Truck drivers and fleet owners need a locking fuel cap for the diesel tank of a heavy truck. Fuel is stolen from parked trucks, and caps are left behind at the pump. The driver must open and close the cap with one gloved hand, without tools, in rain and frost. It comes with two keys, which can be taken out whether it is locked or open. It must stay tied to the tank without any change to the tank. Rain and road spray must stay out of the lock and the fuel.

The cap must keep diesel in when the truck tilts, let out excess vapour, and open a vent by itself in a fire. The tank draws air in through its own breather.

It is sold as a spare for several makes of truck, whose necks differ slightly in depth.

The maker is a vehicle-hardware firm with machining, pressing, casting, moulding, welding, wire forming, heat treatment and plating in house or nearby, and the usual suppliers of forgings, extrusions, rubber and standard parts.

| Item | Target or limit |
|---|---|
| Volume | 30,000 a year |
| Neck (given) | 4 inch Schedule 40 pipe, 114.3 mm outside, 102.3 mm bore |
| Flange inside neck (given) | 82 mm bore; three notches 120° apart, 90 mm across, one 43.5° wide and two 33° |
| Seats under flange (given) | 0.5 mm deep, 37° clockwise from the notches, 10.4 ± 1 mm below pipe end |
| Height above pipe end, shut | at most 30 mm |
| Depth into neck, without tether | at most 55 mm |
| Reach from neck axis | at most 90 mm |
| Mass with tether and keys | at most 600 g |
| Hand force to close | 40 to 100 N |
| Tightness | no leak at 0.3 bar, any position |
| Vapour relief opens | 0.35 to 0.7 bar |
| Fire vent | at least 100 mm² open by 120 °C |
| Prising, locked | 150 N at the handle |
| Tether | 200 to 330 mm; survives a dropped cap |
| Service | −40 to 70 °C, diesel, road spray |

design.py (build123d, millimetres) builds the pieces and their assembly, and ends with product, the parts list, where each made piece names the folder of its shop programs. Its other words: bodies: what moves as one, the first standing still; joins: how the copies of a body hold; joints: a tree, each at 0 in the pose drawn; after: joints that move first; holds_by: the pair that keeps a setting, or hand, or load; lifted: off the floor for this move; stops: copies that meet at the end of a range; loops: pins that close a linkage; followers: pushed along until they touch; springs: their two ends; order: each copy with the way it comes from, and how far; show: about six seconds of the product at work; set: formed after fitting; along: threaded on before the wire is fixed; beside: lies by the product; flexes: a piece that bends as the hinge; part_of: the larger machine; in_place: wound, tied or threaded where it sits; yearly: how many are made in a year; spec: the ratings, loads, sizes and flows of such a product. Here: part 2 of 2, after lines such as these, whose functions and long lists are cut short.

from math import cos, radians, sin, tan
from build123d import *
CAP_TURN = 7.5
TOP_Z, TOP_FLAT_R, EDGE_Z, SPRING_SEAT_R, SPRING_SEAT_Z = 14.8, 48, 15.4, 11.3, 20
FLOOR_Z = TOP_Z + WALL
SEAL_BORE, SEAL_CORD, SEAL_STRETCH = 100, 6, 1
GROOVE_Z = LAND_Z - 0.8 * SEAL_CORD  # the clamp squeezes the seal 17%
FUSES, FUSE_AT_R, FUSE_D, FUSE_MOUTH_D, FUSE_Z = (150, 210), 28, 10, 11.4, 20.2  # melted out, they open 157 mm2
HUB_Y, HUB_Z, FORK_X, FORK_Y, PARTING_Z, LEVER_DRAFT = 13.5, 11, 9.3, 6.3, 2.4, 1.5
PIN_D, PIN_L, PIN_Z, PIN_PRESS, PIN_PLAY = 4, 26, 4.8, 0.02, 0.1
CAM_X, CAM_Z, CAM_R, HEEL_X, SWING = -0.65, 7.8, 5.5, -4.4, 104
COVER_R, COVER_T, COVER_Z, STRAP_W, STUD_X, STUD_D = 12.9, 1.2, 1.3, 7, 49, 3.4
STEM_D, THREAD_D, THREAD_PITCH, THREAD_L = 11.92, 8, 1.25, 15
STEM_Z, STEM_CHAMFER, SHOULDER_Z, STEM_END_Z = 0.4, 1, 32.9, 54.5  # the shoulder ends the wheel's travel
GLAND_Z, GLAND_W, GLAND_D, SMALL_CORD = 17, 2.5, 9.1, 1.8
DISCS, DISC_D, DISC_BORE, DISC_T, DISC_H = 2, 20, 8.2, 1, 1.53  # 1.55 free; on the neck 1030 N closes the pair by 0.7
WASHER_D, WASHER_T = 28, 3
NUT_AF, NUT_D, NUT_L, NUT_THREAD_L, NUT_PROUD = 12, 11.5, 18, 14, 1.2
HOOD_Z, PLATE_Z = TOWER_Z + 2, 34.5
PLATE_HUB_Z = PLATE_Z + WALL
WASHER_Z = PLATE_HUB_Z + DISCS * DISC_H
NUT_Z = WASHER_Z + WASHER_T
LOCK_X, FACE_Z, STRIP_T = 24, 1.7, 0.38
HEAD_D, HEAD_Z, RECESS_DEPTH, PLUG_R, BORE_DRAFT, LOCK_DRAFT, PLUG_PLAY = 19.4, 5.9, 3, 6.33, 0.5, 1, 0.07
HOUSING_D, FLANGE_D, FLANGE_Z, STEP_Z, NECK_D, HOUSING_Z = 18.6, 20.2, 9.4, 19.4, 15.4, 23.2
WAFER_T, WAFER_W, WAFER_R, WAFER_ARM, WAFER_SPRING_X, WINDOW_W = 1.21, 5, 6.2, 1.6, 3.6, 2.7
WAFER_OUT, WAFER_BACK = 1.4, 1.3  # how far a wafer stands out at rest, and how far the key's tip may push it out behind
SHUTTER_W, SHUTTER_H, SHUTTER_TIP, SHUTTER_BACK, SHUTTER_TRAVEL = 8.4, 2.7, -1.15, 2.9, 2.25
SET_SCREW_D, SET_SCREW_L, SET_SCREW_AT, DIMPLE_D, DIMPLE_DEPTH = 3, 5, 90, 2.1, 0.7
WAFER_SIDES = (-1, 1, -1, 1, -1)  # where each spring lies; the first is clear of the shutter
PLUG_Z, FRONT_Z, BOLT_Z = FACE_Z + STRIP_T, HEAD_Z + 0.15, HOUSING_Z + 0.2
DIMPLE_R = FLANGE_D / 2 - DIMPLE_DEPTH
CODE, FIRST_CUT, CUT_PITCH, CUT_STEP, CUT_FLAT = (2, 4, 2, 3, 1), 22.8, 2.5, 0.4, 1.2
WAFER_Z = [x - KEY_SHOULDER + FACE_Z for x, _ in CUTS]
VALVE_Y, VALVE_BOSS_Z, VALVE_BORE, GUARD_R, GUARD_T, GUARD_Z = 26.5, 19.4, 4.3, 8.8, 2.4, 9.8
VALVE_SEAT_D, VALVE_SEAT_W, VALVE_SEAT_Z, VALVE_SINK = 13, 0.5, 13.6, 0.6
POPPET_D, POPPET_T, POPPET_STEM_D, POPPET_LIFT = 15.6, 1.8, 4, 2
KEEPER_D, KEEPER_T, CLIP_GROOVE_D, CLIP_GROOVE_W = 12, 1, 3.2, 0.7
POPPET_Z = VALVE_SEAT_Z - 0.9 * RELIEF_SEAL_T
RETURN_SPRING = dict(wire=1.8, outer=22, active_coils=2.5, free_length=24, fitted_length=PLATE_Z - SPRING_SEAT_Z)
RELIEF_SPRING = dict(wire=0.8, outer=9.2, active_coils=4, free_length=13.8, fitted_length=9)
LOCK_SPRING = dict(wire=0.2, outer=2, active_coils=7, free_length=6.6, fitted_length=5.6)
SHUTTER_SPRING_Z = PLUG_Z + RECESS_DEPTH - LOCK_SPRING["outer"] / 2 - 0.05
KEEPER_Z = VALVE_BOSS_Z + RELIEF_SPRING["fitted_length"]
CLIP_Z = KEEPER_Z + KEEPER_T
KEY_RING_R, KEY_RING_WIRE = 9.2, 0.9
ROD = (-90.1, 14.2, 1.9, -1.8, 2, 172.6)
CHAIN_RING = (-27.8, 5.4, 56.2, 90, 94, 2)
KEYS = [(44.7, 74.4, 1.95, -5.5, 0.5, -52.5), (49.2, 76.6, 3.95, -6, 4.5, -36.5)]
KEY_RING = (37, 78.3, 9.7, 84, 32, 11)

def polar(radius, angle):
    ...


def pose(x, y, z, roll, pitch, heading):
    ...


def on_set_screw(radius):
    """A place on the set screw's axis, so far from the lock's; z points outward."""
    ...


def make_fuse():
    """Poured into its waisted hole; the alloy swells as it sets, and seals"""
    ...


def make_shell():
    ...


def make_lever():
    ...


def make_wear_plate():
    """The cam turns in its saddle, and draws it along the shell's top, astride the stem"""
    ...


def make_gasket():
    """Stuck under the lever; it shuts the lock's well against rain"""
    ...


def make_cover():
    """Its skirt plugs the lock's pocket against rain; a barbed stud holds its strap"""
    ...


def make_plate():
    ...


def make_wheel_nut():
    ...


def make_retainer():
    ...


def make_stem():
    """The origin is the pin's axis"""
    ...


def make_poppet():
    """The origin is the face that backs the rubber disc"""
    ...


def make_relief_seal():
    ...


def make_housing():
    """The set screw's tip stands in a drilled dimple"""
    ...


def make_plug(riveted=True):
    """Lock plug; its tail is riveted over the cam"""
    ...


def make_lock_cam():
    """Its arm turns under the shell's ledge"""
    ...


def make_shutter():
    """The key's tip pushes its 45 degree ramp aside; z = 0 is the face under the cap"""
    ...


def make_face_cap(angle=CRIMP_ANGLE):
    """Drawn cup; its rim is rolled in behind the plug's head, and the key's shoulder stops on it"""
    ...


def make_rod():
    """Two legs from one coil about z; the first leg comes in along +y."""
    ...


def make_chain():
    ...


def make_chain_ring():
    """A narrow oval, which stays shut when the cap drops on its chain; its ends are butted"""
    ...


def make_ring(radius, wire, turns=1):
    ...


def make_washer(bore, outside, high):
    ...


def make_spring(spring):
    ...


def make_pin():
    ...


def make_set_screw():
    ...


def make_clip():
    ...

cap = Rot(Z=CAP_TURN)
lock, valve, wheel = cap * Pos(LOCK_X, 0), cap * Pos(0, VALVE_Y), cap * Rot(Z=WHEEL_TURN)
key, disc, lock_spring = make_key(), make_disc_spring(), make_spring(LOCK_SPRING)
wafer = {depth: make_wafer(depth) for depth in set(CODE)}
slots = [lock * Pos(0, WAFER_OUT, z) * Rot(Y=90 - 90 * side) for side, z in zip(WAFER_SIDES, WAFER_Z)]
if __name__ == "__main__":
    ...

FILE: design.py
    assembly = Compound(children=[
        cap * Pos(Z=PIN_Z) * make_stem(),  # Stem-1
        cap * make_shell(),  # Shell-1
        cap * make_lever(),  # Lever-1
        cap * make_plate(),  # Pressure plate-1
        wheel * make_retainer(),  # Retainer-1
        Pos(Z=GROOVE_Z + SEAL_CORD / 2) * make_ring((SEAL_BORE + SEAL_STRETCH + SEAL_CORD) / 2, SEAL_CORD),  # Main O-ring-1
        Pos(Z=GLAND_Z + GLAND_W / 2) * make_ring((9 + SMALL_CORD) / 2, SMALL_CORD),  # Stem O-ring-1
        cap * Pos(0, PIN_L / 2, PIN_Z) * Rot(X=90) * make_pin(),  # Pivot pin-1
        cap * make_wear_plate(),  # Wear plate-1
        Pos(Z=SPRING_SEAT_Z) * make_spring(RETURN_SPRING),  # Return spring-1
        *[Pos(Z=PLATE_HUB_Z + (i + i % 2) * DISC_H) * Rot(X=180 * i) * disc for i in range(DISCS)],  # Disc spring
        Pos(Z=WASHER_Z) * make_washer(9, WASHER_D, WASHER_T),  # Nut washer-1
        wheel * Pos(Z=NUT_Z) * make_wheel_nut(),  # Wheel nut-1
        *[cap * Pos(polar(FUSE_AT_R, angle)) * make_fuse() for angle in FUSES],  # Fusible plug
        cap * Pos(Z=HUB_Z) * make_gasket(),  # Well gasket-1
        cap * make_cover(),  # Lock cover-1
        lock * make_housing(),  # Lock housing-1
        lock * on_set_screw(DIMPLE_R + SET_SCREW_L) * make_set_screw(),  # Set screw-1
        lock * make_plug(),  # Lock plug-1
        *[slot * wafer[1] for slot, depth in zip(slots, CODE) if depth == 1],  # Wafer 1
        *[slot * wafer[2] for slot, depth in zip(slots, CODE) if depth == 2],  # Wafer 2
        *[slot * wafer[3] for slot, depth in zip(slots, CODE) if depth == 3],  # Wafer 3
        *[slot * wafer[4] for slot, depth in zip(slots, CODE) if depth == 4],  # Wafer 4
        *[slot * Pos(WAFER_SPRING_X, WAFER_ARM) * Rot(X=90) * lock_spring for slot in slots],  # Lock spring
        lock * Pos(SHUTTER_BACK, 0, SHUTTER_SPRING_Z) * Rot(Y=90) * lock_spring,  # Lock spring-6
        lock * Pos(Z=PLUG_Z + (RECESS_DEPTH - SHUTTER_H) / 2) * make_shutter(),  # Shutter-1
        lock * Pos(Z=FACE_Z) * make_face_cap(),  # Face cap-1
        lock * Pos(Z=BOLT_Z) * make_lock_cam(),  # Lock cam-1
        valve * Pos(Z=POPPET_Z) * make_poppet(),  # Relief poppet-1
        valve * Pos(Z=POPPET_Z) * make_relief_seal(),  # Relief seal-1
        valve * Pos(Z=VALVE_BOSS_Z) * make_spring(RELIEF_SPRING),  # Relief spring-1
        valve * Pos(Z=KEEPER_Z) * make_washer(POPPET_STEM_D + 0.3, KEEPER_D, KEEPER_T),  # Relief washer-1
        valve * Pos(Z=CLIP_Z) * make_clip(),  # Relief clip-1
        wheel * pose(*CHAIN_RING) * make_chain_ring(),  # Chain ring-1
        Location() * make_chain(),  # Chain-1
        pose(*ROD) * make_rod(),  # Anchor rod-1
        *[pose(*place) * key for place in KEYS],  # Key
        pose(*KEY_RING) * make_ring(KEY_RING_R, KEY_RING_WIRE, 2),  # Key ring-1
    ])


def made(folder, material, finish):
    return {"folder": folder, "material": material, "finish": finish}


def place(x, y, z):
    return [*(Rot(Z=CAP_TURN) * Pos(x, y, z)).position]


ALONG, ACROSS, UP, DOWN = place(1, 0, 0), place(0, 1, 0), [0, 0, 1], [0, 0, -1]
WAFERS = [f"Wafer {depth}-{CODE[:i + 1].count(depth)}" for i, depth in enumerate(CODE)]
TETHER = ["Anchor rod-1", "Chain-1", "Chain ring-1", "Retainer-1"]
KEY_IN = {f"wafer {i + 1}": -WAFER_OUT for i in range(len(CODE))} | {"shutter": SHUTTER_TRAVEL}
KEY_OUT = dict.fromkeys(KEY_IN, 0)
STAINLESS = {"material": "stainless steel 304", "finish": "stainless steel"}
POCKET_Y = WAFER_ARM + WAFER_OUT
COVER_OPEN = 100

product = {
    "name": "Locking lever fuel cap for a 4 inch truck tank neck",
    "yearly": 30000,
    "pieces": {
        "Shell": made("shell", "aluminium A380", "chrome"),
        "Lever": made("lever", "aluminium A380", "chrome"),
        "Pressure plate": made("pressure_plate", "aluminium A380", "chrome"),
        "Retainer": made("retainer", "acetal (POM)", "black plastic"),
        "Stem": made("stem", "stainless steel 303", "stainless steel") | {"threads": [
            {"male": True, "d": THREAD_D, "pitch": THREAD_PITCH, "from": [0, 0, STEM_END_Z - PIN_Z], "to": [0, 0, STEM_END_Z - PIN_Z - THREAD_L]}]},
        "Wear plate": made("wear_plate", "acetal (POM)", "black plastic"),
        "Well gasket": made("well_gasket", "foam", "black rubber"),  # closed-cell NBR, self-adhesive
        "Lock cover": made("lock_cover", "TPU", "black rubber"),
        "Lock housing": made("lock_housing", "zinc", "chrome"),
        "Lock plug": made("lock_plug", "zinc", "chrome") | {"set": True},
        **{f"Wafer {depth}": made(f"wafer_{depth}", "brass C260", "brass") for depth in sorted(set(CODE))},
        "Lock cam": made("lock_cam", "stainless steel 420", "stainless steel"),
        "Shutter": made("shutter", "stainless steel 304", "stainless steel"),
        "Face cap": made("face_cap", "stainless steel 304", "stainless steel") | {"set": True},
        "Key": made("key", "brass C260", "brass"),
        "Relief poppet": made("relief_poppet", "brass C360", "brass"),
        "Relief seal": made("relief_seal", "rubber NBR", "black rubber"),
        "Anchor rod": made("anchor_rod", "spring steel", "nickel"),
        "Return spring": made("return_spring", "stainless steel 304", "stainless steel"),
        "Relief spring": made("relief_spring", "stainless steel 304", "stainless steel"),
        "Lock spring": made("lock_spring", "stainless steel 304", "stainless steel"),
        "Main O-ring": {"bought": "ORING 100x6", "material": "rubber NBR", "finish": "black rubber"},  # all seals in a low-temperature grade
        "Stem O-ring": {"bought": "ORING 9x1.8", "material": "rubber NBR"},
        "Pivot pin": {"bought": "hardened dowel pin ISO 8734 4 x 26, C1", "material": "stainless steel 420", "finish": "stainless steel"},  # greased for life; the saddle gets no grease
        "Disc spring": {"bought": "disc spring DIN 2093 20 x 8.2 x 1", "material": "stainless spring steel 301", "finish": "stainless steel"},
        "Nut washer": {"bought": "large washer ISO 7094 size 8", "material": "mild steel S235", "finish": "zinc steel"},
        "Wheel nut": {"bought": "closed hexagon insert for moulding in, M8 x 18", "material": "brass C360", "finish": "brass", "threads": [
            {"male": False, "d": THREAD_D, "pitch": THREAD_PITCH, "from": [0, 0, 0], "to": [0, 0, NUT_THREAD_L]}]},
        "Set screw": {"bought": "dog point set screw ISO 4028 M3 x 5, thread lock", **STAINLESS, "threads": [
            {"male": True, "d": SET_SCREW_D, "pitch": 0.5, "from": [0, 0, 0], "to": [0, 0, 1.25 - SET_SCREW_L]}]},
        "Relief washer": {"bought": "large washer ISO 7093 size 4", **STAINLESS},
        "Relief clip": {"bought": "DIN6799 3.2", **STAINLESS},
        "Fusible plug": {"bought": "fusible bismuth alloy, melts at 100 C", "finish": "tin", "grams": 4.6},
        "Chain": {"bought": "folded-link sash chain, 22 links, 255 long", "material": "steel DC01", "finish": "nickel"},
        "Chain ring": {"bought": "open oval jump ring 12 x 5.5 x 1.2, spring hard", **STAINLESS},
        "Key ring": {"bought": "split key ring 19", "material": "spring steel", "finish": "brass"},
    },
    "bodies": {
        "stem": ["Stem-1"],
        "shell": ["Shell-1", "Main O-ring-1", "Relief spring-1", "Fusible plug-1", "Fusible plug-2"],
        "saddle": ["Wear plate-1"],
        "lever": ["Lever-1", "Pivot pin-1", "Lock housing-1", "Set screw-1", "Well gasket-1"],
        "cover": ["Lock cover-1"],
        "plug": ["Lock plug-1", "Face cap-1", "Lock cam-1", *[f"Lock spring-{i + 1}" for i in range(6)]],
        **{f"wafer {i + 1}": [name] for i, name in enumerate(WAFERS)},
        "shutter": ["Shutter-1"],
        "poppet": ["Relief poppet-1", "Relief seal-1", "Relief washer-1", "Relief clip-1"],
    },
    "joins": [["Pivot pin-1", "Lever-1", "press"], ["Face cap-1", "Lock plug-1", "crimp"], ["Lock plug-1", "Lock cam-1", "stake"],
              ["Retainer-1", "Wheel nut-1", "overmould"], ["Well gasket-1", "Lever-1", "glue"], ["Lock cover-1", "Lever-1", "snap"],
              *[[a, b, "linked"] for a, b in zip(TETHER, TETHER[1:])], ["Key-1", "Key ring-1", "linked"], ["Key-2", "Key ring-1", "linked"]],

    "joints": [
        {"name": "lever", "type": "hinge", "on": "stem", "moves": "lever", "at": [0, 0, PIN_Z], "axis": ACROSS, "range": [0, SWING],
         "holds_by": ["Lever-1", "Wear plate-1"], "lifted": True},
        {"name": "draw", "type": "slide", "on": "stem", "moves": "shell", "at": [0, 0, TOP_Z], "axis": DOWN, "range": [-0.1, 3.2]},
        {"name": "saddle", "type": "slide", "on": "shell", "moves": "saddle", "at": [0, 0, TOP_Z], "axis": ALONG, "range": [0, 3.8]},
        {"name": "cover", "type": "hinge", "on": "lever", "moves": "cover", "at": place(STUD_X, 0, COVER_Z), "axis": place(0, -1, 0), "range": [0, COVER_OPEN],
         "flexes": "Lock cover-1", "holds_by": ["Lock cover-1", "Lever-1"], "lifted": True},  # its strap bends
        {"name": "lock", "type": "hinge", "on": "lever", "moves": "plug", "at": place(LOCK_X, 0, STEP_Z), "axis": DOWN, "range": [0, 90],
         "after": {"cover": COVER_OPEN} | KEY_IN, "holds_by": [WAFERS[0], "Lock housing-1"]},  # all five wafers catch
        *[{"name": f"wafer {i + 1}", "type": "slide", "on": "plug", "moves": f"wafer {i + 1}", "at": place(LOCK_X, 0, z), "axis": ACROSS,
           "range": [-WAFER_OUT - WAFER_BACK, 0]} for i, z in enumerate(WAFER_Z)],
        {"name": "shutter", "type": "slide", "on": "plug", "moves": "shutter", "at": place(LOCK_X, 0, PLUG_Z), "axis": ALONG, "range": [0, SHUTTER_TRAVEL]},
        # Venting, the poppet floats a few tenths; it is free for more than this range, until its spring goes solid at 4.2
        {"name": "relief", "type": "slide", "on": "shell", "moves": "poppet", "at": place(0, VALVE_Y, FLOOR_Z), "axis": DOWN, "range": [0, POPPET_LIFT], "holds_by": "load"},
    ],
    "loops": [{"between": ["saddle", "lever"], "type": "slot", "along": UP, "at": place(CAM_X, 0, CAM_Z), "axis": ACROSS}],  # the open saddle holds the cam sideways
    "followers": [{"joint": "draw", "between": ["Wear plate-1", "Lever-1"], "toward": 1}],
    "stops": [{"joint": "lever", "at": 0, "between": ["Lever-1", "Shell-1"]}, {"joint": "lever", "at": SWING, "between": ["Lever-1", "Shell-1"]},
              *[{"joint": "lock", "at": end, "between": ["Lock cam-1", "Lock housing-1"]} for end in (0, 90)]],
    "springs": [
        {"copy": "Return spring-1", "from": ["shell", [0, 0, SPRING_SEAT_Z]], "to": ["stem", [0, 0, PLATE_Z]]},
        {"copy": "Relief spring-1", "from": ["shell", place(0, VALVE_Y, VALVE_BOSS_Z)], "to": ["poppet", place(0, VALVE_Y, KEEPER_Z)]},
        *[{"copy": f"Lock spring-{i + 1}", "from": ["plug", place(LOCK_X + WAFER_SIDES[i] * WAFER_SPRING_X, POCKET_Y - LOCK_SPRING["fitted_length"], z)],
           "to": [f"wafer {i + 1}", place(LOCK_X + WAFER_SIDES[i] * WAFER_SPRING_X, POCKET_Y, z)]} for i, z in enumerate(WAFER_Z)],
        {"copy": "Lock spring-6", "from": ["plug", place(LOCK_X + SHUTTER_BACK + LOCK_SPRING["fitted_length"], 0, SHUTTER_SPRING_Z)],
         "to": ["shutter", place(LOCK_X + SHUTTER_BACK, 0, SHUTTER_SPRING_Z)]},
    ],
    "order": [
        {"group": "plug", "steps": [
            {"put": ["Lock plug-1"]},
            *[{"put": [name], "from": DOWN, "travel": 10} for name in ("Shutter-1", "Lock spring-6", "Face cap-1")],
            {"put": [f"Lock spring-{i + 1}" for i in range(5)], "from": ACROSS, "travel": 20},
            {"put": WAFERS, "from": ACROSS, "travel": 20}]},
        {"group": "lever", "steps": [
            {"put": ["Lever-1"]},
            {"put": ["Lock housing-1"], "from": DOWN, "travel": 30},
            {"put": ["Set screw-1"], "from": place(*polar(1, SET_SCREW_AT), 0), "travel": 10},
            {"put": ["@plug"], "from": DOWN, "travel": 30},
            *[{"put": [name], "from": UP, "travel": 25} for name in ("Lock cam-1", "Well gasket-1", "Stem-1")],
            {"put": ["Lock cover-1"], "from": DOWN, "travel": 10},
            {"put": ["Pivot pin-1"], "from": ACROSS, "travel": 30},
            *[{"put": [name], "from": UP, "travel": 45} for name in ("Wear plate-1", "Stem O-ring-1")]]},
        {"group": "poppet", "steps": [{"put": ["Relief poppet-1"]}, {"put": ["Relief seal-1"], "from": UP, "travel": 25}]},
        {"group": "wheel", "steps": [{"put": ["Wheel nut-1"]}, {"put": ["Retainer-1"], "from": UP, "travel": 25}]},
        {"put": ["Shell-1"]},
        {"put": ["Fusible plug-1", "Fusible plug-2"], "in_place": "poured"},
        {"put": ["@poppet"], "from": DOWN, "travel": 25},
        *[{"put": [name], "from": UP, "travel": 20} for name in ("Relief spring-1", "Relief washer-1")],
        {"put": ["Relief clip-1"], "from": place(-1, 0, 0), "travel": 10},
        {"put": ["@lever"], "from": DOWN, "travel": 50},
        *[{"put": [name], "from": UP, "travel": 40} for name in ("Main O-ring-1", "Return spring-1", "Pressure plate-1",
          *[f"Disc spring-{i + 1}" for i in range(DISCS)], "Nut washer-1", "@wheel")],
        {"put": ["Anchor rod-1"], "from": UP, "travel": 20},
        {"put": ["Chain-1"], "in_place": "threaded"},
        {"put": ["Chain ring-1"], "in_place": "opened"},  # hooked over the web from above, turned gap up, and shut with pliers
        {"put": ["Key-1"], "from": UP, "travel": 20},
        {"put": ["Key-2"], "from": UP, "travel": 20},
        {"put": ["Key ring-1"], "in_place": "threaded"},
    ],
    "show": [{"move": {"lever": SWING}, "seconds": 1.3}, {"move": {"lever": 0}, "seconds": 1.3}, {"move": {"cover": COVER_OPEN}, "seconds": 0.5}, {"move": KEY_IN, "seconds": 0.3},
             {"move": {"lock": 90}, "seconds": 0.7}, {"move": {"lock": 0}, "seconds": 0.7}, {"move": KEY_OUT, "seconds": 0.3}, {"move": {"cover": 0}, "seconds": 0.5},
             {"move": {"relief": POPPET_LIFT}, "seconds": 0.3}, {"move": {"relief": 0}, "seconds": 0.3}],
    "beside": ["Key-1", "Key-2", "Key ring-1"],
    "part_of": "truck diesel tank",  # which draws air through its own breather
    "spec": {
        "use": "vehicle, outdoor", "celsius": [-40, 70],
        "work": [{"drive": "lever", "by": "hand", "out": "draw", "travel": 3, "newtons": 1030}],
        "loads": [{"joint": "lever", "newtons": 150}, {"in": "Shell-1", "bar": 0.7}, {"on": "Pressure plate-1", "newtons": 1400, "way": UP}],
        "flows": [{"of": "diesel vapour", "bar": 0.5, "in": place(2.85, VALVE_Y, VALVE_BOSS_Z - 0.5), "out": place(POPPET_D / 2 + 0.4, VALVE_Y, VALVE_SEAT_Z),
                   "open": {"relief": POPPET_LIFT}, "shut": {"relief": 0}, "bore": 1.2}],
    },
}
